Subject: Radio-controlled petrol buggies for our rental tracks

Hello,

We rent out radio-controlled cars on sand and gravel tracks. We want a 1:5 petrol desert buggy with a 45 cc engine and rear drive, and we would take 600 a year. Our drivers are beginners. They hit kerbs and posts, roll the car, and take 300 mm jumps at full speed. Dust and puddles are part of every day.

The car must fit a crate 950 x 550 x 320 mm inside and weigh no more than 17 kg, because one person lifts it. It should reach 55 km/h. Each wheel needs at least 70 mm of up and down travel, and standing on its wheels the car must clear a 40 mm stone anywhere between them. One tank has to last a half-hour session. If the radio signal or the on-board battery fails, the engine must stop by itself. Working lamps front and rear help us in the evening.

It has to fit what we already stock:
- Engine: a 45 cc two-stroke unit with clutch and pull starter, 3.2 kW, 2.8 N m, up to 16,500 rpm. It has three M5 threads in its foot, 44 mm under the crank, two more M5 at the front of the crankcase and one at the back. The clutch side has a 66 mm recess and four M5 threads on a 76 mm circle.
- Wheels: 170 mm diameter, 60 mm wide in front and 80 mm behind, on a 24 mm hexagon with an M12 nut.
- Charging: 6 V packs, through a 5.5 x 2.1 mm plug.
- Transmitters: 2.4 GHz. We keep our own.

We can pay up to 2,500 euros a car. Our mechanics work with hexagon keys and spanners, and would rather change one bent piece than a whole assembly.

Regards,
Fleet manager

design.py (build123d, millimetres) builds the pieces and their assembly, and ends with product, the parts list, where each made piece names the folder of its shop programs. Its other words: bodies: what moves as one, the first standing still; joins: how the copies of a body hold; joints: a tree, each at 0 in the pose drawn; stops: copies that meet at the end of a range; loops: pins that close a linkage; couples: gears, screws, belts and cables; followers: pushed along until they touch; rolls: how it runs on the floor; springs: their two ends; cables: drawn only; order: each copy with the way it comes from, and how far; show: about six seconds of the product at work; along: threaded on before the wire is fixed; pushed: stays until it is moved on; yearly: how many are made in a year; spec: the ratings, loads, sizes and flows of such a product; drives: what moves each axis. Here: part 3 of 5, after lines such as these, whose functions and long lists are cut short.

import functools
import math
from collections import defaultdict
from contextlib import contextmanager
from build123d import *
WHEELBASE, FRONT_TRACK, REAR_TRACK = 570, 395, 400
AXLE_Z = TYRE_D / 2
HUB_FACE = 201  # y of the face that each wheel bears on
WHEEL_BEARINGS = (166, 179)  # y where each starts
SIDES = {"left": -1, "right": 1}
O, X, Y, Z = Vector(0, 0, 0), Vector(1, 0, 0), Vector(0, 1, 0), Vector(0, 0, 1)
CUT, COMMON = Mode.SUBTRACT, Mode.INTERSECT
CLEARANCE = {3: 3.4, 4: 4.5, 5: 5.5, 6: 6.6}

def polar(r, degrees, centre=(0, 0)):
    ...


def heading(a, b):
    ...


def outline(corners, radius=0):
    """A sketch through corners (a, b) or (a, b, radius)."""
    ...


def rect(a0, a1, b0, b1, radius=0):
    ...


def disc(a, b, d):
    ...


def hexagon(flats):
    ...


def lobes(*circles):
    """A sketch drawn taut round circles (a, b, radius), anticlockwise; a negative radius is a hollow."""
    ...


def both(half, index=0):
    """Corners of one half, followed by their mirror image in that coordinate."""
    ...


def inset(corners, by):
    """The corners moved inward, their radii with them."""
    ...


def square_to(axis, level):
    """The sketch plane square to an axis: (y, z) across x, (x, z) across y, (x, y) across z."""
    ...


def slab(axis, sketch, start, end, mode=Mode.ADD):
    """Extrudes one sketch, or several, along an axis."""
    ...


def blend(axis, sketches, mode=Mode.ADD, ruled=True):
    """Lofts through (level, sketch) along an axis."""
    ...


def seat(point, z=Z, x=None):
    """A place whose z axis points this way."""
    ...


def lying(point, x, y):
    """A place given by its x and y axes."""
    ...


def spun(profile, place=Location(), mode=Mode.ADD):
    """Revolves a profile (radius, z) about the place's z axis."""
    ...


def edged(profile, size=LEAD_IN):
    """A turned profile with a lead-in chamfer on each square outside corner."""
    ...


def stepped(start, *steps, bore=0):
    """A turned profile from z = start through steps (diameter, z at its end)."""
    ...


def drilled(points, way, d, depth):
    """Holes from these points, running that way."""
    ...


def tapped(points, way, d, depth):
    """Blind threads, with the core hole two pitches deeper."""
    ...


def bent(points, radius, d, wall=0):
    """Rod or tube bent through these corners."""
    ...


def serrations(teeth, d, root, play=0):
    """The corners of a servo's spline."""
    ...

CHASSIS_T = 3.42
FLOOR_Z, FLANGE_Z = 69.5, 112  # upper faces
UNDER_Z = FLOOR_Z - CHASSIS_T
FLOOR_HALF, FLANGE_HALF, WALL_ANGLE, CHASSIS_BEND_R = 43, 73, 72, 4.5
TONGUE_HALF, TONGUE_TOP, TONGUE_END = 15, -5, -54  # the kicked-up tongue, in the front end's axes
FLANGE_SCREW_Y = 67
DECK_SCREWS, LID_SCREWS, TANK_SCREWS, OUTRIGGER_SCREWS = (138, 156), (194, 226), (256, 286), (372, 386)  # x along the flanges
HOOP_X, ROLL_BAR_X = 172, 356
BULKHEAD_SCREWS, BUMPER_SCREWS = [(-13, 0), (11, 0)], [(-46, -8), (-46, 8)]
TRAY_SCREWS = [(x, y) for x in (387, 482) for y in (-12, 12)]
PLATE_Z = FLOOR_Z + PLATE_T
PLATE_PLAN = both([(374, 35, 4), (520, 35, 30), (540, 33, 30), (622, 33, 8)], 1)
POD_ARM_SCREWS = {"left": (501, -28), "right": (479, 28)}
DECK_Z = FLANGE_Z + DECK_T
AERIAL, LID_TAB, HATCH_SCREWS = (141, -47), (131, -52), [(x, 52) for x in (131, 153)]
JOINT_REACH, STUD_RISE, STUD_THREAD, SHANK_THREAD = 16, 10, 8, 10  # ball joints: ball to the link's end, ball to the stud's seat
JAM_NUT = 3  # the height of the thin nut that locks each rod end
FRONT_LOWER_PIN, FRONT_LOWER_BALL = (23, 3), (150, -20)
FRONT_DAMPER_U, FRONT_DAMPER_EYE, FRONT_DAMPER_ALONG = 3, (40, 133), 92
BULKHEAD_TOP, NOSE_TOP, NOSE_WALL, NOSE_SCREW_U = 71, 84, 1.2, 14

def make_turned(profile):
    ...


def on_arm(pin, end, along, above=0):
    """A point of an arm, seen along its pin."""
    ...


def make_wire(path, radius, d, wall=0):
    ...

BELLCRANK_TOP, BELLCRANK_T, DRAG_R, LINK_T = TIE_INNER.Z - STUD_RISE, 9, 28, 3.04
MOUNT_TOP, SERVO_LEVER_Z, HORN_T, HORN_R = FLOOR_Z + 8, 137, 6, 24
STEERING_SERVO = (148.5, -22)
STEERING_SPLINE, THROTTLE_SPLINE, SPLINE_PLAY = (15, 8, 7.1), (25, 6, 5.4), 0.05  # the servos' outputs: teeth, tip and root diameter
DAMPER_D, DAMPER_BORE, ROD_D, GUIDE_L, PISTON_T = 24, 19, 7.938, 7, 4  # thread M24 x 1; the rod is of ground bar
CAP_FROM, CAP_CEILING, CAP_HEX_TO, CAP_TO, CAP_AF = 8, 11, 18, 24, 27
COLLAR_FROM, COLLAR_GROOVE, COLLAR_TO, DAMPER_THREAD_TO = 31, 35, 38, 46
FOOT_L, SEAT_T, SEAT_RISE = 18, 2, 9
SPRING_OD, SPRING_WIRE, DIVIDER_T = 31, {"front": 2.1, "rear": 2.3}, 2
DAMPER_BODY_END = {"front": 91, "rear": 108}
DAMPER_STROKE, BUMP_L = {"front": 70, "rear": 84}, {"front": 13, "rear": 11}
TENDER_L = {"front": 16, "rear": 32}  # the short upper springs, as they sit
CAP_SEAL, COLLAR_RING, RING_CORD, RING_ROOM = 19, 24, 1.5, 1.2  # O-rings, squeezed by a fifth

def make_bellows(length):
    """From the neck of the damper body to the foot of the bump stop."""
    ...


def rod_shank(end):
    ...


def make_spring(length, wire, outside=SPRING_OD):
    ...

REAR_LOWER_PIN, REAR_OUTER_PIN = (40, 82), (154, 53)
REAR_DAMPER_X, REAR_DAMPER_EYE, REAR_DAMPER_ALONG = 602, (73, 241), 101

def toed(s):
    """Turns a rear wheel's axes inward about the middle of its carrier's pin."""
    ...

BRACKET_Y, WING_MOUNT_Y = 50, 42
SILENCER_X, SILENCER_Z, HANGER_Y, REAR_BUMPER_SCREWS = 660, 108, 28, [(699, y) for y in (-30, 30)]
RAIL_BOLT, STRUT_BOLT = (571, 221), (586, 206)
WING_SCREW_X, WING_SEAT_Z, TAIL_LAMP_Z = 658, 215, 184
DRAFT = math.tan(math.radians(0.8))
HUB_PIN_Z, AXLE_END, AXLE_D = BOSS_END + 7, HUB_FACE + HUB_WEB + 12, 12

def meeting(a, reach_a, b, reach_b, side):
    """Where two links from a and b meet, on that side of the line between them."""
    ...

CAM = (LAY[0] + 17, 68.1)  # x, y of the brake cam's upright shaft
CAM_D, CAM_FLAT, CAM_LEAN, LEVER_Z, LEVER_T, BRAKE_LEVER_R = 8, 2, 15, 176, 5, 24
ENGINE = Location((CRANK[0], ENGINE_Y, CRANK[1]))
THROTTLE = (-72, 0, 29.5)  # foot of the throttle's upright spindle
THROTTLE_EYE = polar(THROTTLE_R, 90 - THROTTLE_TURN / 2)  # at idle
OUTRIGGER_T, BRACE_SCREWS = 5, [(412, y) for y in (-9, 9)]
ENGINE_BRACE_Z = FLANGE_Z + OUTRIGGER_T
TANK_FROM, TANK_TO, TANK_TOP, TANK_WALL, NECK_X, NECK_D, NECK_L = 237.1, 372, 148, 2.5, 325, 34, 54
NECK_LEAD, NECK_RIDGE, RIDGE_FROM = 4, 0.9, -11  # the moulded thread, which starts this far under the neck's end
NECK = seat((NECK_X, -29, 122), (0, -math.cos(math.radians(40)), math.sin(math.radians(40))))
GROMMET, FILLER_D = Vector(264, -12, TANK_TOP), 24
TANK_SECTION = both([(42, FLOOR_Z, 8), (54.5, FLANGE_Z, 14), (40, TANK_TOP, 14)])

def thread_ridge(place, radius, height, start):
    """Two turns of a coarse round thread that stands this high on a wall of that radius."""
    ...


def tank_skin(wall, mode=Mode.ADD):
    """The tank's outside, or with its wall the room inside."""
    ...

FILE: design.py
def make_tank():
    with BuildPart() as tank:
        tank_skin(0)
        tank_skin(TANK_WALL, CUT)
        drilled([GROMMET], -Z, 14, 8)
        spun(stepped(NECK_L - 6, (FILLER_D, NECK_L)), NECK, CUT)
    return tank.part


CAP_D, CAP_L, CAP_BORE = 43, 18, NECK_D + 2 * NECK_RIDGE + 0.1
CAP_GASKET_T, CAP_GAP = 1.5, 1.2  # the gasket, free and squeezed
VENT_AT, VENT_L = (-4.5, 0), 70


def make_fuel_cap():
    """z = 0 bears on the gasket."""
    with BuildPart() as cap:
        spun([(0, 0), (CAP_BORE / 2, 0), (CAP_BORE / 2 + 0.3, 2.5 - CAP_L), (CAP_D / 2, 2.5 - CAP_L), (CAP_D / 2 - 0.4, 8), (CAP_D / 2 - 2.2, 8), (CAP_D / 2 - 2.6, 2.5), (0, 2.5)])
        thread_ridge(Location(), CAP_BORE / 2 + 0.1, -NECK_RIDGE, RIDGE_FROM - 1.42 - CAP_GAP)
        blend("z", [(2, rect(-20, 20, -1.4, 1.4)), (8, rect(-20, 20, -1.2, 1.2))])
    return cap.part


def make_tank_grommet():
    with BuildPart() as grommet:
        spun([(0, -8), (8.2, -8), (8.2, -4.4), (7.4, -4.4), (7.4, -0.9), (11, -0.9), (10, 3, 1), (7.2, 7), (0, 7)])
        drilled([(0, y, -8) for y in (-3, 3)], Z, 4.2, 16)
        drilled([(*VENT_AT, -8)], Z, 3.7, 16)
    return grommet.part


def make_vent_tube():
    return make_turned(stepped(-8, (4, VENT_L), bore=2))


def make_tank_vent():
    """On top of its tube, it lets air in as the fuel is drawn, and no fuel out."""
    return make_turned(edged(stepped(-6, (2.3, 0), (6.5, 8), (9, 12), bore=1)))


def make_fuel_filter():
    """Its weight keeps the hose's end on the tank's floor."""
    return make_turned(stepped(0, (12, 18), (4, 25)))


def make_tank_clip():
    """Screwed to the chassis flange, its nose bears on the tank's shoulder."""
    with BuildPart() as clip:
        slab("x", outline([(5, 0), (5, 5, 1), (-6, 5, 2), (-10, 15, 2), (TANK_CLIP_NOSE[0], 15), (TANK_CLIP_NOSE[1], 9), (-11, 0, 2)]), -5, 5)
        drilled([O], Z, CLEARANCE[4], 5)
    return clip.part


TANK_LEAN = (TANK_SECTION[1][0] - TANK_SECTION[2][0]) / (TANK_TOP - FLANGE_Z)
TANK_CLIP_NOSE = [TANK_SECTION[1][0] - 0.55 - TANK_LEAN * h - FLANGE_SCREW_Y for h in (15, 9)]


# ---------------------------------------------------------------- radio box and electrics
BOX_FROM, BOX_TO, BOX_HALF, BOX_WALL, LID_T = 123, 236, 40.5, 2, 3
LID_Z, LUG_BOSS = DECK_Z + LID_T, 4.5
STEERING_CASE, THROTTLE_CASE = (66, 30, 58), (40, 20, 38)  # length, width, height
STEERING_DROP, STEERING_SHAFT_AT, FLANGE_DROP = 14, 15, 10
THROTTLE_SERVO, THROTTLE_SHAFT_AT, THROTTLE_TOP = (218, 20), 10, LID_Z + FLANGE_DROP
THROTTLE_HORN_Z = THROTTLE_TOP + 4
STEERING_AT, THROTTLE_AT = Location((*STEERING_SERVO, LID_Z + STEERING_DROP)), Location((*THROTTLE_SERVO, THROTTLE_TOP), (0, 0, -90))
STEERING_LUGS = [(x, y) for x in (-STEERING_SHAFT_AT - 3.8, STEERING_CASE[0] - STEERING_SHAFT_AT + 3.8) for y in (-8, 8)]
THROTTLE_LUGS = [(x, y) for x in (-THROTTLE_SHAFT_AT - 4.5, THROTTLE_CASE[0] - THROTTLE_SHAFT_AT + 4.5) for y in (-5, 5)]
SERVO_SCREWS = [(place * Location((*p, 0))).position for place, lugs in ((STEERING_AT, STEERING_LUGS), (THROTTLE_AT, THROTTLE_LUGS)) for p in lugs]
SWITCH_AT, SOCKET_AT, LEAD_HOLE, LEAD_SLOT = (214, -29), (226.5, -28), (203.5, 14), (4.6, 17)
CELL_D, PACK_W, RECEIVER, FUSE, DISTRIBUTOR, KILL_SWITCH = 23, 44, (26, 22, 13), (13, 22, 12), (24, 36, 14), (22, 16, 8)
OPENING_FROM, OPENING_TO, OPENING_Y = 127, 197, (-6.9, 38.3)  # the pack lifts out here; the hatch carries the receiver and the fuse
HATCH_T, HATCH_CUP, HATCH_TOP, LID_EDGE = 2.5, (139, 187, 9.5, 38), LID_Z + 14, HATCH_SCREWS[0][1] + 6


def box_plan(less, radius=6):
    return rect(BOX_FROM + less, BOX_TO - less, -BOX_HALF + less, BOX_HALF - less, radius - less)


def make_radio_box():
    taper = DRAFT * (DECK_Z - FLOOR_Z)
    with BuildPart() as box:
        blend("z", [(FLOOR_Z, box_plan(taper + 0.4)), (DECK_Z, box_plan(0))])
        blend("z", [(FLOOR_Z + BOX_WALL, box_plan(taper + BOX_WALL)), (DECK_Z, box_plan(BOX_WALL))], CUT)
    return box.part


def lead_slot(more):
    return lobes(*((0, s * (LEAD_SLOT[1] - LEAD_SLOT[0]) / 2, LEAD_SLOT[0] / 2 + more) for s in (-1, 1)))


def make_radio_lid():
    (a, b), (x, y) = LID_SCREWS, LID_TAB
    ear = [(a - 6, FLANGE_HALF, 5), (b + 6, FLANGE_HALF, 5), (BOX_TO + 1, BOX_HALF, 4)]
    plan = [(BOX_FROM - 0.5, LID_EDGE, 5), (a - 8, LID_EDGE, 4), *both(ear, 1), (a - 10, -BOX_HALF - 1, 4), (x + 6.5, -BOX_HALF - 1, 3), (x + 6.5, y - 6, 5), (BOX_FROM - 0.5, y - 6, 5)]
    feet = [(x, s * FLANGE_SCREW_Y) for x in LID_SCREWS for s in (-1, 1)]
    with BuildPart() as lid:
        slab("z", outline(plan), DECK_Z, LID_Z)
        slab("z", box_plan(BOX_WALL + 0.2) - box_plan(BOX_WALL + 1.8), DECK_Z - 2.5, DECK_Z)
        for p in SERVO_SCREWS:
            spun([(0, DECK_Z), (3.2, DECK_Z), (3.1, DECK_Z - LUG_BOSS), (0, DECK_Z - LUG_BOSS)], Location((p.X, p.Y, 0)))
        for p in feet:
            spun([(0, DECK_Z), (4.6, DECK_Z), (4.5, FLANGE_Z), (0, FLANGE_Z)], Location((*p, 0)))
        for place, (length, width, _), shaft_at in ((STEERING_AT, STEERING_CASE, STEERING_SHAFT_AT), (THROTTLE_AT, THROTTLE_CASE, THROTTLE_SHAFT_AT)):
            extrude(place * rect(-shaft_at - 0.3, length - shaft_at + 0.3, -width / 2 - 0.3, width / 2 + 0.3, 1), amount=-30, mode=CUT)
        drilled([(p.X, p.Y, LID_Z) for p in SERVO_SCREWS], -Z, 2.3, LID_T + LUG_BOSS)
        slab("z", [rect(OPENING_FROM, OPENING_TO, *OPENING_Y, 1), Pos(*LEAD_HOLE) * lead_slot(0)], FLANGE_Z, LID_Z, CUT)
        drilled([(*p, LID_Z) for p in (*feet, LID_TAB, *HATCH_SCREWS)], -Z, CLEARANCE[4], LID_Z - FLANGE_Z)
        for p, d in ((SWITCH_AT, 6.2), (SOCKET_AT, 8.2)):
            drilled([(*p, DECK_Z)], Z, d, LID_T)
    return lid.part


def hatch_cup(wall):
    """The outside of the hatch's cup, or with its wall the room inside."""
    x0, x1, y0, y1 = HATCH_CUP
    return [(z, rect(x0 + less, x1 - less, y0 + less, y1 - less, 3.5 - less)) for z, less in ((LID_Z, wall), (HATCH_TOP - wall, wall + 0.3))]


def make_hatch():
    ear = HATCH_SCREWS[1][0] + 6
    with BuildPart() as hatch:
        plan = [(OPENING_FROM - 3, OPENING_Y[0] + 0.3), (OPENING_TO + 2, OPENING_Y[0] + 0.3), (OPENING_TO + 2, BOX_HALF - 0.5), (ear + 8, BOX_HALF - 0.5), (ear, LID_EDGE), (OPENING_FROM - 3, LID_EDGE)]
        slab("z", outline(plan, 3), LID_Z, LID_Z + HATCH_T)
        blend("z", hatch_cup(0))
        blend("z", hatch_cup(BOX_WALL), CUT)
        drilled([(*p, LID_Z) for p in HATCH_SCREWS], Z, CLEARANCE[4], HATCH_T)
    return hatch.part


def make_lead_grommet():
    with BuildPart() as grommet:
        slab("z", lead_slot(0.15), -LID_T, 0)
        for z in (-LID_T - 1.2, 0):
            slab("z", lead_slot(1.4), z, z + 1.2)
        slab("z", lead_slot(-1), -LID_T - 1.2, 1.2, CUT)
    return grommet.part


def make_servo_case(size, shaft_at, lugs, drop, spline):
    """z = 0 is the top of the case, on the output's axis."""
    length, width, height = size
    with BuildPart() as case:
        slab("z", rect(-shaft_at, length - shaft_at, -width / 2, width / 2, 2), -height, 0)
        slab("z", rect(lugs[0][0] - 3.5, lugs[-1][0] + 3.5, -width / 2, width / 2, 2), -drop, -drop + 3)
        drilled([(*p, -drop) for p in lugs], Z, 3.2, 3)
        drilled([O], -Z, spline[1] + 0.05, 8)
    return case.part


def make_servo_output(spline, shoulder, top):
    """The horn lies on its shoulder, and stands a little proud of its top."""
    with BuildPart() as output:
        spun(stepped(-8, (spline[1], 0.1), (spline[1] + 2, shoulder)))
        slab("z", outline(serrations(*spline)), shoulder, top)
        drilled([(0, 0, top)], -Z, 3, SPLINE_THREAD)
    return output.part


HORN_BOSS, SPLINE_THREAD = 2.2, 9
STEERING_OUTPUT = [SERVO_LEVER_Z + h - LID_Z - STEERING_DROP for h in (0, HORN_T - 0.2)]
THROTTLE_OUTPUT = [THROTTLE_HORN_Z + h - THROTTLE_TOP for h in (-HORN_BOSS, LINK_T - 0.2)]

# Each rod slides through a swivel on the horn. One way a collar takes it along; the other way a spring gives, once the throttle is shut or the pads bite.
HORN_PINS, SERVO_THROW = {"throttle": (0, -18), "brake": (0, 13)}, 40
WIRE_D, ROD_Z, ROD_BEND_R, HOOK_L, SWIVEL_W = 3, 152.5, 4.5, 6.2, 7.938
SWIVEL_Z, ROD_COLLAR_D, ROD_COLLAR_L, SLEEVE_L = THROTTLE_HORN_Z + LINK_T + 0.1, 9, 5, 11.5
ROD_SPRINGS = {"throttle": (24, 28, 10, 0.6, 6.2), "brake": (20.5, 23.5, 9, 1, 7)}  # fitted and free length, active coils, wire, outside
SWIVELS = {name: Vector(THROTTLE_SERVO[0] + x, THROTTLE_SERVO[1] + y, ROD_Z) for name, (x, y) in HORN_PINS.items()}
LEVER_TOPS = {"throttle": (ENGINE * Location(THROTTLE)).position + Vector(*THROTTLE_EYE, 3), "brake": Vector(CAM[0], CAM[1] - BRAKE_LEVER_R, LEVER_Z + LEVER_T)}


def make_throttle_horn():
    with BuildPart() as horn:
        slab("z", lobes((*HORN_PINS["throttle"], 5), (0, 0, 6), (*HORN_PINS["brake"], 5), (0, 0, 6)), 0, LINK_T)
        slab("z", disc(0, 0, 9.5), -HORN_BOSS, 0)
        slab("z", outline(serrations(*THROTTLE_SPLINE, SPLINE_PLAY)), -HORN_BOSS, LINK_T, CUT)  # fits the 25-tooth servo spline
        drilled([(*p, 0) for p in HORN_PINS.values()], Z, 5, LINK_T)
    return horn.part


SWIVEL_L = ROD_Z - SWIVEL_Z + 4


def make_swivel():
    half = SWIVEL_W / 2
    with BuildPart() as swivel:
        slab("z", rect(-half, half, -half, half), 0, SWIVEL_L)
        tapped([O], Z, 4, 7.5)
        drilled([(-half, 0, ROD_Z - SWIVEL_Z)], X, WIRE_D + 0.2, SWIVEL_W)
    return swivel.part


def control_rod(name, tip, under, *knees):
    """Wire that starts this far ahead of its swivel, and ends in a threaded hook up through its lever."""
    top = LEVER_TOPS[name]
    corners = [*knees, top - Z * under]
    return [SWIVELS[name] - (corners[0] - SWIVELS[name]).normalized() * tip, *corners, top + Z * HOOK_L]


CONTROL_RODS = {"throttle": control_rod("throttle", 11, LEVER_TOPS["throttle"].Z - ROD_Z), "brake": control_rod("brake", 32, LEVER_T + 5, SWIVELS["brake"] + X * 27)}
ROD_COLLAR = edged(stepped(0, (ROD_COLLAR_D, ROD_COLLAR_L), bore=WIRE_D + 0.1))
SPRING_COLLAR = edged(stepped(-SLEEVE_L, (4.7, 0), (ROD_COLLAR_D, ROD_COLLAR_L), bore=WIRE_D + 0.1))  # its sleeve guides the spring


def make_throttle_rod():
    return make_wire(CONTROL_RODS["throttle"], ROD_BEND_R, WIRE_D)


def make_brake_rod():
    return make_wire(CONTROL_RODS["brake"], ROD_BEND_R, WIRE_D)


def make_set_collar(profile):
    with BuildPart() as collar:
        spun(profile)
        drilled([(0, 0, ROD_COLLAR_L / 2)], X, 3, ROD_COLLAR_D)
    return collar.part


def make_rod_collar():
    return make_set_collar(ROD_COLLAR)


def make_spring_collar():
    return make_set_collar(SPRING_COLLAR)


def make_throttle_spring():
    return make_spring(ROD_SPRINGS["throttle"][0], *ROD_SPRINGS["throttle"][3:])


def make_brake_spring():
    return make_spring(ROD_SPRINGS["brake"][0], *ROD_SPRINGS["brake"][3:])


def make_block(size, radius):
    with BuildPart() as block:
        slab("z", rect(-size[0] / 2, size[0] / 2, -size[1] / 2, size[1] / 2, radius), 0, size[2])
    return block.part


PACK_SOCKET = Vector(-29, -6, 30)


def make_pack():
    """Two cells lie on three."""
    r, (x, y, z) = CELL_D / 2 + 0.2, PACK_SOCKET
    with BuildPart() as pack:
        slab("y", lobes((-CELL_D, r, r), (CELL_D, r, r), *((*polar(CELL_D, a, (0, r)), r) for a in (60, 120))), -PACK_W / 2, PACK_W / 2)
        slab("z", rect(x - 3.5, x + 3.5, y - 6, y + 6, 1), r, z + 5)
        slab("z", outline([(x - 2.6, y - 5), (x + 2.6, y - 5), (x + 2.6, y + 3.5), (x, y + 5), (x - 2.6, y + 3.5)]), z, z + 5, CUT)  # its keyed XT30 socket
    return pack.part


def make_socketed(size, well):
    """A unit with a well for its keyed sockets."""
    with BuildPart() as unit:
        add(make_block(size, 2))
        slab("z", rect(*well), size[2] - 5, size[2], CUT)
    return unit.part


def make_toggle_switch():
    with BuildPart() as switch:
        slab("z", rect(-6.5, 6.5, -6.3, 6.3), -13, -LID_T)
        slab("z", [rect(-5, 5, y - 0.4, y + 0.4) for y in (-2.4, 2.4)], -18, -13)
        spun([(0, -LID_T), (3, -LID_T), (3, 5), (1.4, 5), (1.6, 14.7, 1), (0, 14.7)])
    return switch.part


def make_panel_nut(d):
    with BuildPart() as nut:
        slab("z", hexagon(d + 2) - disc(0, 0, d), 0, 2)
    return nut.part


def make_charge_socket():
    return make_turned([(0, -13), (3.25, -13), (3.25, -8), (4, -8), (4, 0), (5, 0), (5, 2), (2.9, 2), (2.9, -7), (1, -7), (1, 0), (0, 0)])


AERIAL_TOP = 203

def make_aerial_tube():
    return make_turned(stepped(FLANGE_Z, (4, AERIAL_TOP + 8), bore=2))


def make_aerial_cap():
    return make_turned([(1.87, AERIAL_TOP), (2.6, AERIAL_TOP), (2.6, AERIAL_TOP + 17, 2), (0, AERIAL_TOP + 17), (0, AERIAL_TOP + 8), (1.87, AERIAL_TOP + 8)])


# ---------------------------------------------------------------- cage, roof and lamps
TUBE_D, TUBE_WALL, TUBE_BEND_R, RAIL_Y, RAIL_Z, HOOP_Z = 7.938, 1.2, 16, 42, 253, 148
PILLAR_TOP, RAIL_KNEE, RAIL_EYE_D = (342, RAIL_Z), (479, RAIL_Z), 10
PILLAR_ANGLE = heading((HOOP_X, HOOP_Z), PILLAR_TOP)
RAIL_SIDE = [polar(TUBE_D / 2, PILLAR_ANGLE, (HOOP_X, HOOP_Z)), PILLAR_TOP, RAIL_KNEE, polar(-RAIL_EYE_D / 2, heading(RAIL_KNEE, RAIL_BOLT), RAIL_BOLT)]
RAIL = [(x, 0, z) for x, z in RAIL_SIDE]
LAMP_ROOT, LAMP_SCREW, LAMP_D, LAMP_FACE_X = polar(-101, PILLAR_ANGLE, PILLAR_TOP), (250, 185), 34, 233
LAMP_BRACKET_Y, LAMP_BRACKET_T = RAIL_Y + TUBE_D / 2, 6.35
LAMP_Y = LAMP_BRACKET_Y + LAMP_BRACKET_T + LAMP_D / 2


def arch(half):
    return [(x, -y, z) for x, y, z in half] + half[::-1]


CAGE_LEG = [(0, FLANGE_SCREW_Y, FLANGE_Z), (0, FLANGE_SCREW_Y, 130), (0, 50, HOOP_Z), (0, RAIL_Y - TUBE_D / 2, HOOP_Z)]  # the radio box's hatch opens between the two
ROLL_BAR = arch([(ROLL_BAR_X, FLANGE_SCREW_Y, FLANGE_Z), (ROLL_BAR_X, FLANGE_SCREW_Y, 131), (417, 50, RAIL_Z - TUBE_D)])


def make_footed_bar(path, *feet):
    with BuildPart() as bar:
        bent(path, TUBE_BEND_R, TUBE_D)
        tapped(feet, Z, 4, 10)
    return bar.part


def make_cage_leg():
    return make_footed_bar(CAGE_LEG, CAGE_LEG[0])


def make_roll_bar():
    return make_footed_bar(ROLL_BAR, ROLL_BAR[0], ROLL_BAR[-1])


def make_cage_rail():
    return make_wire(RAIL, TUBE_BEND_R, TUBE_D, TUBE_WALL)


RAIL_EYE = edged(stepped(-TUBE_D / 2, (RAIL_EYE_D, TUBE_D / 2), bore=CLEARANCE[4]))
TIE_W, TIE_T, LEAD_OFF = 2.5, 1, TUBE_D / 2 + 0.9
TIES = [(polar(-56, PILLAR_ANGLE, PILLAR_TOP), PILLAR_ANGLE), (polar(45, heading(RAIL_KNEE, RAIL_BOLT), RAIL_KNEE), heading(RAIL_KNEE, RAIL_BOLT))]  # where the tail lamps' leads are tied


def make_rail_eye():
    return make_turned(RAIL_EYE)


def make_cable_tie():
    loop = lambda more: lobes((0, 0, TUBE_D / 2 + more), (LEAD_OFF, 0, 0.9 + more))
    with BuildPart() as tie:
        slab("z", loop(TIE_T) - loop(0), -TIE_W / 2, TIE_W / 2)
    return tie.part


STRAP_W, STRAP_T, ROOF_SCREW_Y, ROOF_SCREW_X, VISOR_L, VISOR_SCREW_AT = 12.7, 4.76, 18.5, 397, 22, 12
STRAP_HALF = RAIL_Y - TUBE_D / 2
ROOF_UNDER, ROOF_T, ROOF_HALF, ROOF_END = RAIL_Z + TUBE_D / 2, 4, 37.5, 460
ROOF_KNEE = (PILLAR_TOP[0] - TUBE_D / 2 * math.tan(math.radians(PILLAR_ANGLE / 2)), ROOF_UNDER)
VISOR = Location((ROOF_KNEE[0], 0, ROOF_KNEE[1]), (0, -PILLAR_ANGLE, 0))
RIB_YS, RIB_W, RIB_FROM, RIB_TO, RIB_HEIGHT, RIB_BEVEL = (-29, 0, 29), 11, 341, 414, 11, 3
PANEL_SCREW, PANEL_FRONT, PANEL_ANGLE, PANEL_L, PANEL_T, PANEL_BEND_R = (452, 267), (416, 262.5), 20, 51, 1.21, 1.5
PANEL = Location((PANEL_FRONT[0], 0, PANEL_FRONT[1]), (0, -PANEL_ANGLE, 0))
PANEL_CHEEK = [(0, -PANEL_BEND_R), (PANEL_L, -PANEL_BEND_R), (PANEL_L - 2, -22, 2), (0, -4.6)]
PANEL_HOLE = polar(math.dist(PANEL_FRONT, PANEL_SCREW), heading(PANEL_FRONT, PANEL_SCREW) - PANEL_ANGLE)


def make_roof_strap():
    with BuildPart() as strap:
        slab("z", rect(-STRAP_W / 2, STRAP_W / 2, -STRAP_HALF, STRAP_HALF), -STRAP_T, 0)
        drilled([(0, s * ROOF_SCREW_Y, 0) for s in (-1, 1)], -Z, 4, STRAP_T)
    return strap.part


def rib_bevels():
    """The lower edges of the facets, which run out toward the ribs' tails, and the way that each faces."""
    top = ROOF_UNDER + ROOF_T
    return [(Vector(RIB_FROM, y + s * RIB_W / 2, top + RIB_HEIGHT - RIB_BEVEL), Vector(RIB_TO, y + s * RIB_W / 2, top + 0.5), s) for y in RIB_YS for s in (-1, 1)]


def make_roof():
    top, lip = ROOF_UNDER + ROOF_T, polar(-VISOR_L, PILLAR_ANGLE, ROOF_KNEE)
    knee = (ROOF_KNEE[0] - ROOF_T * math.tan(math.radians(PILLAR_ANGLE / 2)), top)
    with BuildPart() as roof:
        slab("y", outline([lip, (*ROOF_KNEE, 3.9), (ROOF_END, ROOF_UNDER), (ROOF_END, top), knee, polar(ROOF_T, PILLAR_ANGLE + 90, lip)]), -ROOF_HALF, ROOF_HALF)
        for y in RIB_YS:
            slab("y", outline([(RIB_FROM, top), (RIB_TO, top), (RIB_FROM, top + RIB_HEIGHT)]), y - RIB_W / 2, y + RIB_W / 2)
        for start, end, s in rib_bevels():
            wedge = outline([(start.Y + s * 0.2, start.Z - 0.2), (start.Y + s * 0.2, start.Z + 5), (start.Y - s * 5, start.Z + 5)])
            extrude(square_to("x", start.X).location * wedge, amount=(end - start).length, dir=(end - start).normalized(), mode=CUT)
        drilled([(RIB_FROM, y, top + 5.5) for y in RIB_YS], X, 5, 3)
        for s in (-1, 1):
            slab("z", rect(PANEL_SCREW[0] - 5, PANEL_SCREW[0] + 5, s * (ROOF_HALF - 8), s * ROOF_HALF), top, PANEL_SCREW[1] + 4)
            drilled([(PANEL_SCREW[0], s * ROOF_HALF, PANEL_SCREW[1])], Y * -s, 4, 8)
            drilled([(ROOF_SCREW_X, s * ROOF_SCREW_Y, ROOF_UNDER)], Z, CLEARANCE[4], ROOF_T)
            drilled([(VISOR * Location((-VISOR_SCREW_AT, s * ROOF_SCREW_Y, 0))).position], Plane(VISOR).z_dir, CLEARANCE[4], ROOF_T)
    return roof.part


def make_roof_panel():
    """z = 0 is the underside of its top."""
    r, t, half = PANEL_BEND_R, PANEL_T, ROOF_HALF
    with BuildPart() as panel:
        slab("x", outline(both([(half, 0, r), (half, -r - 0.1), (half + t, -r - 0.1), (half + t, t, r + t)])), 0, PANEL_L)
        for s in (-1, 1):
            slab("y", outline(PANEL_CHEEK) - disc(*PANEL_HOLE, CLEARANCE[4]), s * half, s * (half + t))
    return panel.part


def make_lamp_bracket():
    """Its x and y are the car's x and z."""
    with BuildPart() as bracket:
        slab("z", lobes((*LAMP_ROOT, 7), (*LAMP_SCREW, 7)) - disc(*LAMP_SCREW, CLEARANCE[4]), 0, LAMP_BRACKET_T)
    return bracket.part


BOARD_D, BOARD_T, BOARD_SEAT, REFLECTOR_D, LED_WINDOW = 29.6, 1.6, -11, 30, 5.3  # z = 0 is the lamp's face
LAMP_HOUSING = edged([(0, -33), (LAMP_D / 2, -33, 13), (LAMP_D / 2, 0), (REFLECTOR_D / 2, 0), (REFLECTOR_D / 2, BOARD_SEAT), (13.6, BOARD_SEAT), (13.6, BOARD_SEAT - 3), (0, BOARD_SEAT - 3)])
REFLECTOR = edged([(0, -0.5), (REFLECTOR_D / 2 + 0.03, -0.5), (REFLECTOR_D / 2 + 0.03, BOARD_SEAT + BOARD_T), (13.6, BOARD_SEAT + BOARD_T), (13.6, -3), (0, -3)])
LED_SPOTS = [polar(3.8, 90 + 120 * k) for k in range(3)] + [polar(10.2, 10 + 40 * k) for k in range(9)]
LAMP_LEAD = (0, -6.2)  # the board's two wire pads


def make_lamp_housing():
    with BuildPart() as housing:
        spun(LAMP_HOUSING)
        tapped([(LAMP_D / 2, 0, LAMP_FACE_X - LAMP_SCREW[0])], -X, 4, 8)
        drilled([(0, 0, -33)], Z, 3.4, 20)
    return housing.part


def make_reflector():
    with BuildPart() as reflector:
        spun(REFLECTOR)
        drilled([(*p, -3) for p in LED_SPOTS], Z, LED_WINDOW, 3)
    return reflector.part


def make_lamp_board():
    return make_turned(stepped(0, (BOARD_D, BOARD_T)))


# ---------------------------------------------------------------- rear bumper, welded of steel tube
BUMPER_X, BUMPER_TOP, BUMPER_LOW, BUMPER_KNEE, BUMPER_TIP, FOOT_BAR = 763, 190, 151, 78, (742, 128), (15.875, 9.525)
BUMPER_LOOP = [(BUMPER_X, 0.1, BUMPER_LOW), (BUMPER_X, BUMPER_KNEE, BUMPER_LOW), (*BUMPER_TIP, BUMPER_LOW), (*BUMPER_TIP, BUMPER_TOP), (BUMPER_X, BUMPER_KNEE, BUMPER_TOP)]
BUMPER_LOOP += [(x, -y, z) for x, y, z in reversed(BUMPER_LOOP)]
LOOP_BEND_R, STRUT_YS, STAY_Y = (BUMPER_TOP - BUMPER_LOW) / 2, (-53, 0, 53), 20
FOOT_BAR_X = REAR_BUMPER_SCREWS[0][0]
STAY = [(FOOT_BAR_X + FOOT_BAR[0] / 2, 0, BUMPER_LOW), (720, 0, BUMPER_LOW), (746, 22, BUMPER_LOW), (BUMPER_X - TUBE_D / 2, 22, BUMPER_LOW)]


def make_bumper_loop():
    return make_wire(BUMPER_LOOP, LOOP_BEND_R, TUBE_D, TUBE_WALL)


def make_bumper_stay():
    return make_wire(STAY, TUBE_BEND_R, TUBE_D, TUBE_WALL)


def make_bumper_strut():
    return make_turned(stepped(0, (TUBE_D, BUMPER_TOP - BUMPER_LOW - TUBE_D), bore=TUBE_D - 2 * TUBE_WALL))


FOOT_BAR_HALF = 46


def make_bumper_foot():
    with BuildPart() as foot:
        slab("y", rect(-FOOT_BAR[0] / 2, FOOT_BAR[0] / 2, -FOOT_BAR[1], 0), -FOOT_BAR_HALF, FOOT_BAR_HALF)
        drilled([(0, y, 0) for _, y in REAR_BUMPER_SCREWS], -Z, 4, FOOT_BAR[1])
    return foot.part


# ---------------------------------------------------------------- wing
WING_HALF, WING_T, END_PLATE_T, WING_RIDGE, WING_RIBS = 113.5, 2.5, 3, 235, (-76, -38, 0, 38, 76)
END_PLATE = [(618, WING_RIDGE, 2), (625, 204, 3), (691, 196, 4), (721, 220, 3), (722.5, WING_RIDGE), (722, 255, 2), (649, 257, 4)]
MAIN_PLANE, FLAP = [(627, 226), (680, 224, 50), (697, 231)], [(700, 240), (709, 243, 20), (719, 252)]  # upper faces
WING_CUP_D, WING_CUP_FLOOR = 20, WING_SEAT_Z + 2.5


def lowered(line, by):
    return [(p[0], p[1] - by, *p[2:]) for p in line]


def wing_parting():
    """The line, seen from the side, along which the mould parts between the end plates."""
    return [(612, WING_RIDGE), (621, WING_RIDGE), *lowered([p[:2] for p in MAIN_PLANE + FLAP], WING_T / 2), (721.5, WING_RIDGE), (730, WING_RIDGE)]


def make_wing():
    lean = lambda z: DRAFT * abs(z - WING_RIDGE)
    with BuildPart() as wing:
        for s in (-1, 1):
            slab("y", outline(END_PLATE), s * WING_HALF, s * (WING_HALF + END_PLATE_T))
        slab("x", outline(both([(WING_HALF + END_PLATE_T - lean(z), z) for z in (190, WING_RIDGE, 262)])), 610, 730, COMMON)
        blend("x", [(x, outline(both([(WING_HALF + DRAFT * abs(h), z + h) for h in (-60, 0, 60)]))) for x, z in wing_parting()], CUT)
        slab("y", [outline(line + lowered(line, WING_T)[::-1]) for line in (MAIN_PLANE, FLAP)], -WING_HALF - 1, WING_HALF + 1)
        for y in WING_RIBS:
            slab("y", outline([(694, 229), (696.5, 229), (701.5, 239.5), (699, 239)]), y - 1.5, y + 1.5)
        for s in (-1, 1):
            cup = Location((WING_SCREW_X, s * WING_MOUNT_Y, 0))
            spun([(0, WING_SEAT_Z), (8.5, WING_SEAT_Z), (WING_CUP_D / 2 + 2, 224), (0, 224)], cup)
            spun([(0, WING_SEAT_Z - 1), (2.25, WING_SEAT_Z - 1), (2.25, WING_CUP_FLOOR), (6.5, WING_CUP_FLOOR), (WING_CUP_D / 2 + 0.5, 227), (0, 227)], cup, CUT)
    return wing.part


# ---------------------------------------------------------------- body, nose, undertray and front bumper
BODY_WALL, BODY_EDGE_Z, BODY_FROM, CREASE = 1.2, 113, 72, 3  # the bonnet's middle panel stands on a crease each side
# x; half width and height of the crest, of the flank's top and of the shoulder; half width at the skirt
BODY_ROWS = [(60, 22, 148, 38, 145, 50, 136, 55), (107, 26, 157, 45, 151, 63, 139, 70), (154, 29, 165, 52, 157, 73, 140, 80), (201, 30, 172, 54, 160, 77, 140, 82),
             (248, 30, 169, 55, 157, 78, 139, 83), (295, 32, 164, 57, 155, 83, 139, 89), (342, 36, 164, 66, 158, 102, 143, 108), (389, 42, 167, 78, 162, 118, 147, 124),
             (436, 48, 172, 90, 166, 129, 150, 135), (483, 52, 175, 98, 170, 133, 153, 139), (530, 52, 173, 98, 168, 130, 153, 136)]
BODY_TAIL = both([(40, 170), (474, 170), (506, 124, 25), (521, 90, 25)], 1)
SCOOP_AT, SCOOP_LEAN, SCOOP = (350, 88, 146.5), (-0.19, 0.38), [(11, 4, 1.5), (66, 28, 2.5), (70, 11, 4)]  # the floor of the recess on each side pod
COCKPIT = {"left": [(205, 30, 6), (185, 34, 6), (185, 50, 6), (240, 57, 30), (294, 57, 6), (300, 75, 14), (321, 90, 18), (352, 90, 14), (353, 73, 6), (392, 73, 6), (398, 85, 6), (424, 85, 6),
                    (438, 117, 8), (484, 117, 8), (495, 98, 8), (540, 98)],
           "right": [(205, 30, 6), (185, 34, 6), (185, 50, 6), (240, 57, 30), (342, 57, 6), (350, 73, 6), (390, 73, 6), (398, 62, 6), (428, 62, 6), (440, 114, 8), (540, 114)]}
BRACE_NOTCH = [(50, 18), (102, 18, 5.5), (102, 31, 5.5), (84, 31, 3), (84, 80), (50, 80)]
BODY_POST_X, BODY_POST_Z, OUTRIGGER_END, POST_YAW, AERIAL_HOLE = 379, 122, 115, 18, 7


def body_post(s):
    """The foot of a body post, which stands square to the side pod."""
    return seat((BODY_POST_X, s * OUTRIGGER_END, BODY_POST_Z), polar(1, s * (90 + POST_YAW)))


REAR_POST_Z, POD_ARM_T = 130, 12
REAR_POSTS = {"left": seat((503, -122, REAR_POST_Z), polar(1, -26), -Z), "right": seat((POD_ARM_SCREWS["right"][0], 133, REAR_POST_Z), Y)}  # in the left pod's tail, in the right one's side
BODY_POSTS = [body_post(-1), body_post(1), *REAR_POSTS.values()]


def body_section(row, wall):
    _, crest, top, flank, high, shoulder, low, skirt = row
    return outline(inset(both([(skirt + 1, 100 - wall, 0), (shoulder, low, 9), (flank, high, 30), (crest + CREASE, top - 1, 3), (crest, top - 1 + CREASE, 3)]), wall))


@functools.cache
def body_skin(wall):
    """The solid under the body's outside, or with its wall under its inside."""
    with BuildPart() as skin:
        blend("x", [(row[0], body_section(row, wall)) for row in BODY_ROWS], ruled=False)
        blend("z", [(z - 0.4 * wall, outline(inset(BODY_TAIL, wall + less))) for z, less in ((90, -3), (157, 2.3), (165, 5.5), (179, 20))], COMMON)
        for s in (-1, 1):
            floor = seat((SCOOP_AT[0], s * SCOOP_AT[1], SCOOP_AT[2]), (SCOOP_LEAN[0], s * SCOOP_LEAN[1], 1))
            plan = [(x, s * y, r) for x, y, r in SCOOP]
            loft([floor * Pos(0, 0, h - wall) * outline(inset(plan, -0.8 * h - 0.5 * wall)) for h in (0, 12)], ruled=True, mode=CUT)
    return skin.part


def body_trims():
    """What is routed out of the body, seen from above."""
    cockpit = [(c[0], -c[1], *c[2:]) for c in COCKPIT["left"]] + COCKPIT["right"][::-1]
    return [outline(cockpit), *(outline([(c[0], s * c[1], *c[2:]) for c in BRACE_NOTCH]) for s in (-1, 1))]


def make_body():
    with BuildPart() as body:
        add(body_skin(0))
        add(body_skin(BODY_WALL), mode=CUT)
        slab("z", rect(BODY_FROM, 600, -200, 200), BODY_EDGE_Z, 200, COMMON)
        slab("z", [*body_trims(), disc(*AERIAL, AERIAL_HOLE)], 100, 200, CUT)
        for post in BODY_POSTS:
            extrude(seat(post.position, Plane(post).z_dir, Z) * disc(0, 0, 6.5), amount=12, mode=CUT)
    return body.part


def make_outrigger(s):
    (a, b), y = OUTRIGGER_SCREWS, FLANGE_SCREW_Y
    head = lambda across, out: tuple((body_post(s) * Location((across, 0, out))).position)[:2]
    with BuildPart() as arm:
        slab("z", outline([(a - 5, s * (y - 5), 3), (b + 5, s * (y - 5), 3), (b + 5, s * (y + 12), 20), head(5, -14), head(5, 0), head(-5, 0), (*head(-5, -20), 10), (a - 5, s * (y + 6), 3)]), FLANGE_Z, ENGINE_BRACE_Z)
        slab("z", outline([head(5, -14), head(5, 0), head(-5, 0), head(-5, -14)]), ENGINE_BRACE_Z, BODY_POST_Z + 5)
        drilled([(x, s * y, FLANGE_Z) for x in OUTRIGGER_SCREWS], Z, CLEARANCE[4], OUTRIGGER_T)
        tapped([body_post(s).position], -Plane(body_post(s)).z_dir, 4, 10)
    return arm.part


def make_left_outrigger():
    return make_outrigger(-1)


def make_right_outrigger():
    return make_outrigger(1)


def make_pod_arm(side):
    """Hooked over the rear plate's edge, it carries a rear body post."""
    (x, y), s, post = POD_ARM_SCREWS[side], SIDES[side], REAR_POSTS[side]
    edge, top, end = PLATE_PLAN[0][1] + 0.1, REAR_POST_Z + 6, abs(post.position.Y) + (6 if s < 0 else 0)
    profile = [(22.5, PLATE_Z), (edge, PLATE_Z), (edge, FLOOR_Z), (78, 72, 30), (111, 82, 14), (end - 8, 113, 20), (end, top - 13, 4), (end, top), (end - 15, top, 3), (end - 18, 106, 20),
               (99, 88, 14), (78, 80, 30), (22.5, 82, 2)]
    with BuildPart() as arm:
        slab("x", outline([(s * c[0], *c[1:]) for c in profile]) - disc(s * (edge - 1.2), PLATE_Z - 1.2, 3.6), x - POD_ARM_T / 2, x + POD_ARM_T / 2)
        drilled([(x, y, PLATE_Z)], Z, 4, 8)
        if s < 0:
            extrude(post * rect(-7, REAR_POST_Z - 111, -15, 15), amount=10, mode=CUT)
            drilled([post.position], -Plane(post).z_dir, 4, 12)
        else:
            tapped([post.position], -Y, 4, 9.5)
    return arm.part


def make_left_pod_arm():
    return make_pod_arm("left")


def make_right_pod_arm():
    return make_pod_arm("right")


CLIP_AT = 5.6
BODY_POST = edged(stepped(-8, (4, -1.5), (3, 0), (6, CLIP_AT + 4)))


def make_body_post():
    with BuildPart() as post:
        spun(BODY_POST)
        drilled([(-3, 0, CLIP_AT)], X, 1.6, 6)
    return post.part


def make_body_clip():
    path = [(16, 0, 0), (-9, 0, 0), (-13, -4, 0), (-20, 2, 0), (-13, 8, 0), (-7, 2.2, 0), (0, 4.2, 0), (6, 2.2, 0), (14, 5, 0)]
    return make_wire(path, 2.5, 1.4)


NOSE_EDGE = 22
NOSE_SIDE = [(-72, 14, 0), (-66, 46, 40), (-52, 70, 18), (-6, NOSE_TOP, 40), (40, NOSE_TOP, 0), (40, 14, 0)]
NOSE_TRIM = [(-36, 0), (-36, 26, 3.5), (-27, 30, 3.5), (-27, 72, 3.5), (60, 72), (60, 0)]
NOSE_END = 24


@functools.cache
def nose_skin(wall):
    with BuildPart() as skin:
        slab("y", outline(inset([(u, w - wall * (w < 20), r) for u, w, r in NOSE_SIDE], wall)), -40, 40)
        slab("x", outline(inset(both([(25, 10 - wall), (15.5, NOSE_TOP + 4 + wall)]), wall)), -80, 50, COMMON)
        fillet([e for e in skin.edges() if abs(e.center().Y) > 12 and e.center().Z > 20 and e.center().X < 30], 5 - wall)
    return skin.part


def make_nose():
    with BuildPart() as nose:
        add(nose_skin(0))
        add(nose_skin(NOSE_WALL), mode=CUT)
        slab("z", rect(-80, NOSE_END, -40, 40), NOSE_EDGE + 0.2, 100, COMMON)
        slab("y", outline(NOSE_TRIM), -40, 40, CUT)
        drilled([(NOSE_SCREW_U, 0, NOSE_TOP)], -Z, CLEARANCE[4], 3)
    return nose.part


BUMPER_WALL, BUMPER_BACK = 2.5, -36.5
BUMPER_BASE, BUMPER_RIM = (both([(BUMPER_BACK - gap, half, 4), (tip + 8, half, 5), (tip, half - 9, 5)], 1) for gap, half, tip in ((1, 22, -57), (0, 30, -75)))


def make_front_bumper():
    with BuildPart() as bumper:
        blend("z", [(TONGUE_TOP, outline(BUMPER_BASE)), (NOSE_EDGE - 6, outline(inset(BUMPER_RIM, 0.2))), (NOSE_EDGE, outline(BUMPER_RIM))])
        blend("z", [(TONGUE_TOP + BUMPER_WALL, outline(inset(BUMPER_BASE, 2.2))), (NOSE_EDGE - 5, outline(inset(BUMPER_RIM, 2.9))), (NOSE_EDGE, outline(inset(BUMPER_RIM, 2.7)))], CUT)
        for u, y in BUMPER_SCREWS:
            spun([(0, TONGUE_TOP), (4.3, TONGUE_TOP), (4, TONGUE_TOP + 11), (0, TONGUE_TOP + 11)], Location((u, y, 0)))
            spun([(0, TONGUE_TOP), (1.6, TONGUE_TOP), (1.72, TONGUE_TOP + 11), (0, TONGUE_TOP + 11)], Location((u, y, 0)), CUT)
    return bumper.part


TRAY_WALL, TRAY_FROM, TRAY_TO, KEY_HOLE = 2, 352, 520, 10  # the holes drain it, and let the pod arms' screws through
TRAY_ROWS = [(340, 58, 88, 99), (380, 62, 104, 118), (420, 66, 114, 128), (460, 68, 118, 133), (495, 68, 117, 130), (530, 68, 113, 122)]  # x; half width of the floor, the chine, the rim
TRAY_SPACER = edged(stepped(0, (11, CHASSIS_T), bore=CLEARANCE[4]))


@functools.cache
def tray_skin(wall):
    """The solid inside the undertray, or with its wall inside its outer face."""
    with BuildPart() as skin:
        blend("x", [(x, outline(inset(both([(floor, UNDER_Z, 30), (chine, 80, 16), (rim + 2, BODY_EDGE_Z + 10, 0)]), -wall))) for x, floor, chine, rim in TRAY_ROWS], ruled=False)
    return skin.part


def make_undertray():
    with BuildPart() as tray:
        add(tray_skin(TRAY_WALL))
        add(tray_skin(0), mode=CUT)
        slab("z", rect(TRAY_FROM, TRAY_TO, -200, 200), 50, BODY_EDGE_Z - 0.2, COMMON)
        drilled([(x, y, UNDER_Z + 1) for x, y in TRAY_SCREWS], -Z, CLEARANCE[4], 4)
        drilled([(x, y, UNDER_Z + 1) for x, y in POD_ARM_SCREWS.values()], -Z, KEY_HOLE, 4)
    return tray.part


def make_tray_spacer():
    return make_turned(TRAY_SPACER)


# ---------------------------------------------------------------- standard parts
def make_screw(standard, d, length):
    """The origin is the middle of the face that bears on the work; the shank points to -z."""
    tip = [(0, -length), (0.39 * d, -length), (d / 2, -length + 0.12 * d)]
    head_d, high, key = {"ISO4762": ({3: 5.5, 4: 7, 5: 8.5}[round(d)], d, {3: 2.5, 4: 3, 5: 4}[round(d)]), "ISO7380": (1.9 * d, 0.55 * d, {3: 2, 4: 2.5, 5: 3}[round(d)]),
                         "ISO10642": (2.24 * d, 0, {3: 2, 4: 2.5, 5: 3}[round(d)]), "TAPPING": (1.9 * d, 0.83 * d, 0), "ISO4026": (d, 0, d / 2)}[standard]
    r = head_d / 2
    head = {"ISO4762": [(d / 2, 0), (r, 0), (r, 0.9 * high), (r - 0.1 * d, high)], "ISO7380": [(d / 2, 0), (r, 0), (r, 0.15 * high), (0.75 * r, 0.72 * high), (0.41 * r, high)],
            "ISO10642": [(d / 2, d / 2 - r), (r, 0)], "TAPPING": [(d / 2, 0), (r, 0), (r, 0.58 * high), (0.65 * r, high)], "ISO4026": [(r, 0)]}[standard]
    with BuildPart() as screw:
        spun([*([(0, -length), (0.1 * d, -length), (d / 2, -length + 0.8 * d)] if standard == "TAPPING" else tip), *head, (0, high)])
        slab("z", hexagon(key) if key else [rect(-0.45 * d, 0.45 * d, -0.3, 0.3), rect(-0.3, 0.3, -0.45 * d, 0.45 * d)], high - 0.45 * d, high, CUT)
    return screw.part


def make_hexagon_bolt(d, length, flats, height):
    with BuildPart() as bolt:
        spun([(0, -length), (0.39 * d, -length), (d / 2, -length + 0.12 * d), (d / 2, 0), (0, 0)])
        slab("z", hexagon(flats), 0, height)
    return bolt.part


def make_nut(d, flats, height, insert=0):
    with BuildPart() as nut:
        slab("z", hexagon(flats), 0, height)
        if insert:
            spun([(0, height), (0.47 * flats, height), (0.42 * flats, insert), (0, insert)])
        drilled([O], Z, d, insert or height)
    return nut.part


def make_dome_nut():
    with BuildPart() as nut:
        slab("z", hexagon(18), 0, 9.6)
        spun([(0, 9.6), (8.55, 9.6), (8.55, 24, 8.5), (0, 24)])
        drilled([O], Z, 12, 14.4)
    return nut.part


def make_ring(bore, outside, width):
    return make_turned(edged(stepped(0, (outside, width), bore=bore)))


def make_dowel(d, length):
    return make_turned(edged(stepped(0, (d, length))))


def make_e_clip():
    with BuildPart() as clip:
        slab("z", disc(0, 0, 11) - disc(0, 0, 5) - outline([(0, -2.1), (7, -3), (7, 3), (0, 2.1)]), 0, 0.7)
    return clip.part


def make_o_ring(bore, cord):
    with BuildPart() as ring:
        Torus((bore + cord) / 2, cord / 2)
    return ring.part


def make_led():
    with BuildPart() as led:
        spun([(0, 0), (2.9, 0), (2.9, 1), (2.5, 1), (2.5, 8.6, 2.4), (0, 8.6)])
        slab("z", rect(-1.5, 1.5, -0.25, 0.25), -4, 0)
    return led.part


SHOULDER_L = LINK_T + 0.26
LONG_SHOULDER_L = SHOULDER_L + 3.5  # the saver's lever drops under its link


def make_shoulder_screw(shoulder):
    with BuildPart() as screw:
        spun(stepped(-6, (4, 0), (4.95, shoulder), (8, shoulder + 2.5)))
        slab("z", hexagon(2.5), shoulder + 0.5, shoulder + 2.5, CUT)
    return screw.part


SOCKET_NECK = JOINT_REACH - JAM_NUT - 2


def make_ball_socket():
    """A rod end about its ball's centre, with an M6 shank along x."""
    with BuildPart() as socket:
        spun(edged(stepped(-2.8, (18, 2.8)), 0.8))
        spun(stepped(7, (5.5, SOCKET_NECK), (6, JOINT_REACH + SHANK_THREAD)), seat(O, X))
        Sphere(6.03, mode=CUT)
    return socket.part


def make_ball_stud():
    """Its ball, with an M5 stud along -z."""
    with BuildPart() as stud:
        Sphere(6)
        spun(stepped(-STUD_RISE - STUD_THREAD, (5, -STUD_RISE), (8, 1.2 - STUD_RISE), (5.2, -4)))
        slab("z", rect(-7, 7, -7, 7), 4.6, 7, CUT)
        slab("z", hexagon(4), 1.6, 4.6, CUT)
    return stud.part


# ---------------------------------------------------------------- the build: where each copy goes, what carries it, and in which order
PLACES, BODIES, STEPS = defaultdict(list), defaultdict(list, frame=[]), [[]]
JOINS, JOINTS, LOOPS, STOPS, COUPLES, SPRINGS, WHEELS = ([] for _ in range(7))


def xyz(v):
    return [round(c, 4) for c in Vector(v)]


def up(place):
    return Plane(place).z_dir


def step(names, way, travel, **more):
    STEPS[-1].append({"put": names, **({"from": xyz(Vector(way).normalized()), "travel": travel} if way is not None else {}), **more})


def copy(kind, place, body="frame"):
    PLACES[kind].append(place)
    BODIES[body].append(f"{kind}-{len(PLACES[kind])}")
    return BODIES[body][-1]


def fit(kind, place, way=None, body="frame", travel=120, press=None, **more):
    """Puts one copy in from that way; press names the copy that it is pressed into."""
    name = copy(kind, place, body)
    step([name], way, travel, **more)
    if press:
        JOINS.append([name, press, "press"])
    return name


def screw(kind, points, way, body="frame"):
    """Drives screws whose heads bear at these points and look that way."""
    names = [copy(kind, seat(p, way), body) for p in points]
    step(names, way, float(kind.rpartition("x")[2]) + 2 if "x" in kind else 12)
    return names


def flange_bolts(kind, xs, top):
    """Screws down through both flanges of the chassis, with lock nuts underneath."""
    spots = [(x, s * FLANGE_SCREW_Y) for x in xs for s in (-1, 1)]
    screw(kind, [(*p, top) for p in spots], Z)
    step([copy("Lock nut M4", seat((*p, FLANGE_Z - CHASSIS_T), -Z)) for p in spots], -Z, 12)


@contextmanager
def group(name, way=None, travel=150, **more):
    """What is put inside is built aside, and then goes in as one."""
    STEPS.append([])
    yield
    steps = STEPS.pop()
    STEPS[-1].append({"group": name, "steps": steps})
    step(["@" + name], way, travel, **more)


def bearing(size, place, way, housing, fixed, turning, travel=30):
    inner, outer = copy(f"Bearing {size} inner", place, turning), copy(f"Bearing {size} outer", place, fixed)
    step([inner, outer], way, travel)
    if housing:
        JOINS.append([outer, housing, "press"])
    return inner, outer


def ball_joint(centre, stud_way, shank_way, stud_body, socket_body, way, left=False, **more):
    """A rod end with its jam nut; its stud runs down from stud_way, and its shank points along shank_way."""
    stud, socket, nut = ("Left-hand stud", "Left-hand socket", "Left-hand nut") if left else ("Ball stud", "Ball socket", "Thin nut M6")
    with group(f"{socket.lower()} {len(PLACES[socket]) + 1}", way, 12, **more):
        step([copy(stud, seat(centre, stud_way), stud_body), copy(socket, lying(centre, shank_way, Vector(stud_way).cross(shank_way)), socket_body)], None, 0)
        fit(nut, seat(centre + shank_way * (JOINT_REACH - JAM_NUT), shank_way, Vector(stud_way).cross(shank_way)), shank_way, socket_body, 16)


def joint(name, kind, on, moves, at, axis, **more):
    JOINTS.append({"name": name, "type": kind, "on": on, "moves": moves, "at": xyz(at), "axis": xyz(axis), **more})


def loop(a, b, at, axis=None, **more):
    LOOPS.append({"between": [a, b], "at": xyz(at), **({"axis": xyz(axis)} if axis is not None else {"type": "ball"}), **more})


def pin_through(kind, middle, axis, half, body, clip_way):
    fit(kind, seat(middle, axis), axis, body, 2 * half + 8)
    step([copy("E-clip", seat(middle + axis * s * (half + 0.13), axis * s, -clip_way), body) for s in (-1, 1)], clip_way, 12)


def arm_range(pin, end, along, eye, which):
    """The arm's angles, from the pose as drawn, at which its damper is fully out and fully in."""
    shortest = DAMPER_BODY_END[which] + FOOT_L + SEAT_T
    return [round(heading(pin, meeting(pin, along, eye, shortest + out, -1)) - heading(pin, end), 2) for out in (DAMPER_STROKE[which], BUMP_L[which])]


def fit_damper(name, which, top, foot, pin_way, arm, way):
    case, rod, end, length = f"{name} damper", f"{name} damper rod", DAMPER_BODY_END[which], (foot - top).length
    down, title = (foot - top).normalized(), which.title()
    at = lambda z, sense=1: seat(top + down * z, down * sense, pin_way)
    shoulder, divider = length - FOOT_L - SEAT_T, COLLAR_TO + TENDER_L[which]
    with group(case, way, 200):
        body = fit(f"{title} damper body", at(0), None, case)
        fit("Rod seal", at(end - GUIDE_L + 3.25), None, case, in_place="opened")  # O-rings are pinched and spring open in their grooves
        with group(f"{name} piston", -down, 120):
            stem = fit(f"{title} damper rod", at(shoulder, -1), None, rod)
            piston = fit("Damper piston", at(shoulder - rod_shank(which), -1), -down, rod, 16)
            fit("Lock nut M5", at(shoulder - rod_shank(which) - PISTON_T, -1), -down, rod, 10)
        with group(f"{name} collar", -down, 40):
            fit("Preload collar", at(0), None, case)
            fit("Collar ring", at(COLLAR_GROOVE), None, case, in_place="opened")
        with group(f"{name} cap", -down, 20):  # over the oil stays air, which takes up the rod's volume in place of a diaphragm
            fit("Damper cap", at(0), None, case)
            fit("Cap seal", at(CAP_CEILING - RING_ROOM / 2), down, case, 20)
        fit(f"{title} tender spring", at(COLLAR_TO), down, case, 180)
        fit("Spring divider", at(divider), down, case, 180)
        spring = fit(f"{title} spring", at(divider + DIVIDER_T), down, rod, 180)
        bump = fit(f"{title} bump stop", at(shoulder, -1), down, rod, 40, stem)
        bellows = fit(f"{title} bellows", at(end - 3), down, rod, 100)
        cup = fit("Spring seat", at(length - FOOT_L, -1), down, rod, 20)
        fit("Damper foot", at(length, -1), down, rod, 20)
        for eye, holder in ((top, "frame"), (foot, arm)):
            fit("Eye bush", seat(eye, pin_way), pin_way, holder, 12)
    joint(f"{name} damper eye", "hinge", "frame", case, top, pin_way)
    inward = round(end - shoulder, 2)
    joint(f"{name} damper stroke", "slide", case, rod, top, down, range=[round(inward + out, 2) for out in (BUMP_L[which], DAMPER_STROKE[which])])
    STOPS.extend({"joint": f"{name} damper stroke", "at": a, "between": [c, body]} for a, c in zip(JOINTS[-1]["range"], (bump, piston)))
    loop(arm, rod, foot, pin_way)
    next(j for j in JOINTS if j["moves"] == arm)["holds_by"] = [spring, cup]
    SPRINGS.extend({"copy": c, "from": [case, xyz(top + down * a)], "to": [rod, xyz(top + down * b)]}
                   for c, a, b in ((spring, divider + DIVIDER_T, length - FOOT_L - SEAT_RISE), (bellows, end - 3, shoulder)))


def damper_length(which):
    pin, end, along, eye = DAMPER_LINKAGE[which]
    return math.dist(on_arm(pin, end, along), eye)


DAMPER_LINKAGE = {"front": (FRONT_LOWER_PIN, FRONT_LOWER_BALL, FRONT_DAMPER_ALONG, FRONT_DAMPER_EYE), "rear": (REAR_LOWER_PIN, REAR_OUTER_PIN, REAR_DAMPER_ALONG, REAR_DAMPER_EYE)}
SPRING_L = {which: damper_length(which) - FOOT_L - SEAT_RISE - COLLAR_TO - TENDER_L[which] - DIVIDER_T for which in DAMPER_LINKAGE}
BELLOWS_L = {which: damper_length(which) - FOOT_L - SEAT_T - DAMPER_BODY_END[which] + 3 for which in DAMPER_LINKAGE}


def make_front_spring():
    return make_spring(SPRING_L["front"], SPRING_WIRE["front"])


def make_rear_spring():
    return make_spring(SPRING_L["rear"], SPRING_WIRE["rear"])


def make_front_bellows():
    return make_bellows(BELLOWS_L["front"])


def make_rear_bellows():
    return make_bellows(BELLOWS_L["rear"])


def make_front_tender_spring():
    return make_spring(TENDER_L["front"], SPRING_WIRE["front"])


def make_rear_tender_spring():
    return make_spring(TENDER_L["rear"], SPRING_WIRE["rear"])


def wheel_axes(which, s):
    """A place whose y axis is this wheel's axle."""
    return Location((0, 0, AXLE_Z)) if which == "front" else Location((WHEELBASE, 0, AXLE_Z)) * toed(s)


def fit_axle(name, which, s, carrier):
    """Axle, bearings and hub into a knuckle or carrier; each bearing is pressed on by its inner ring, and slides into its seat."""
    wheel, axes = f"{name} wheel", wheel_axes(which, s)
    out, at = Plane(axes).y_dir * s, lambda z=0, across=X: axes * seat((0, s * z, 0), Y * s, across)
    with group(f"{name} axle", -out, 90):
        axle = fit(f"{which.title()} axle", at(), None, wheel)
        rings = [bearing("6901", at(WHEEL_BEARINGS[0]), out, None, carrier, wheel, 60)[0]]
        fit("Bearing spacer", at(WHEEL_BEARINGS[0] + 6), out, wheel, 60)
    rings.append(bearing("6901", at(WHEEL_BEARINGS[1]), out, None, carrier, wheel, 45)[0])
    JOINS.extend([ring, axle, "press"] for ring in rings)
    hub = fit("Wheel hub", at(0, Z), out, wheel, 40)
    fit("Pin 4x20", axes * seat((-10, s * HUB_PIN_Z, 0), X), Plane(axes).x_dir, wheel, 30, hub)
    joint(wheel, "hinge", carrier, wheel, at(HUB_FACE).position, out * s)
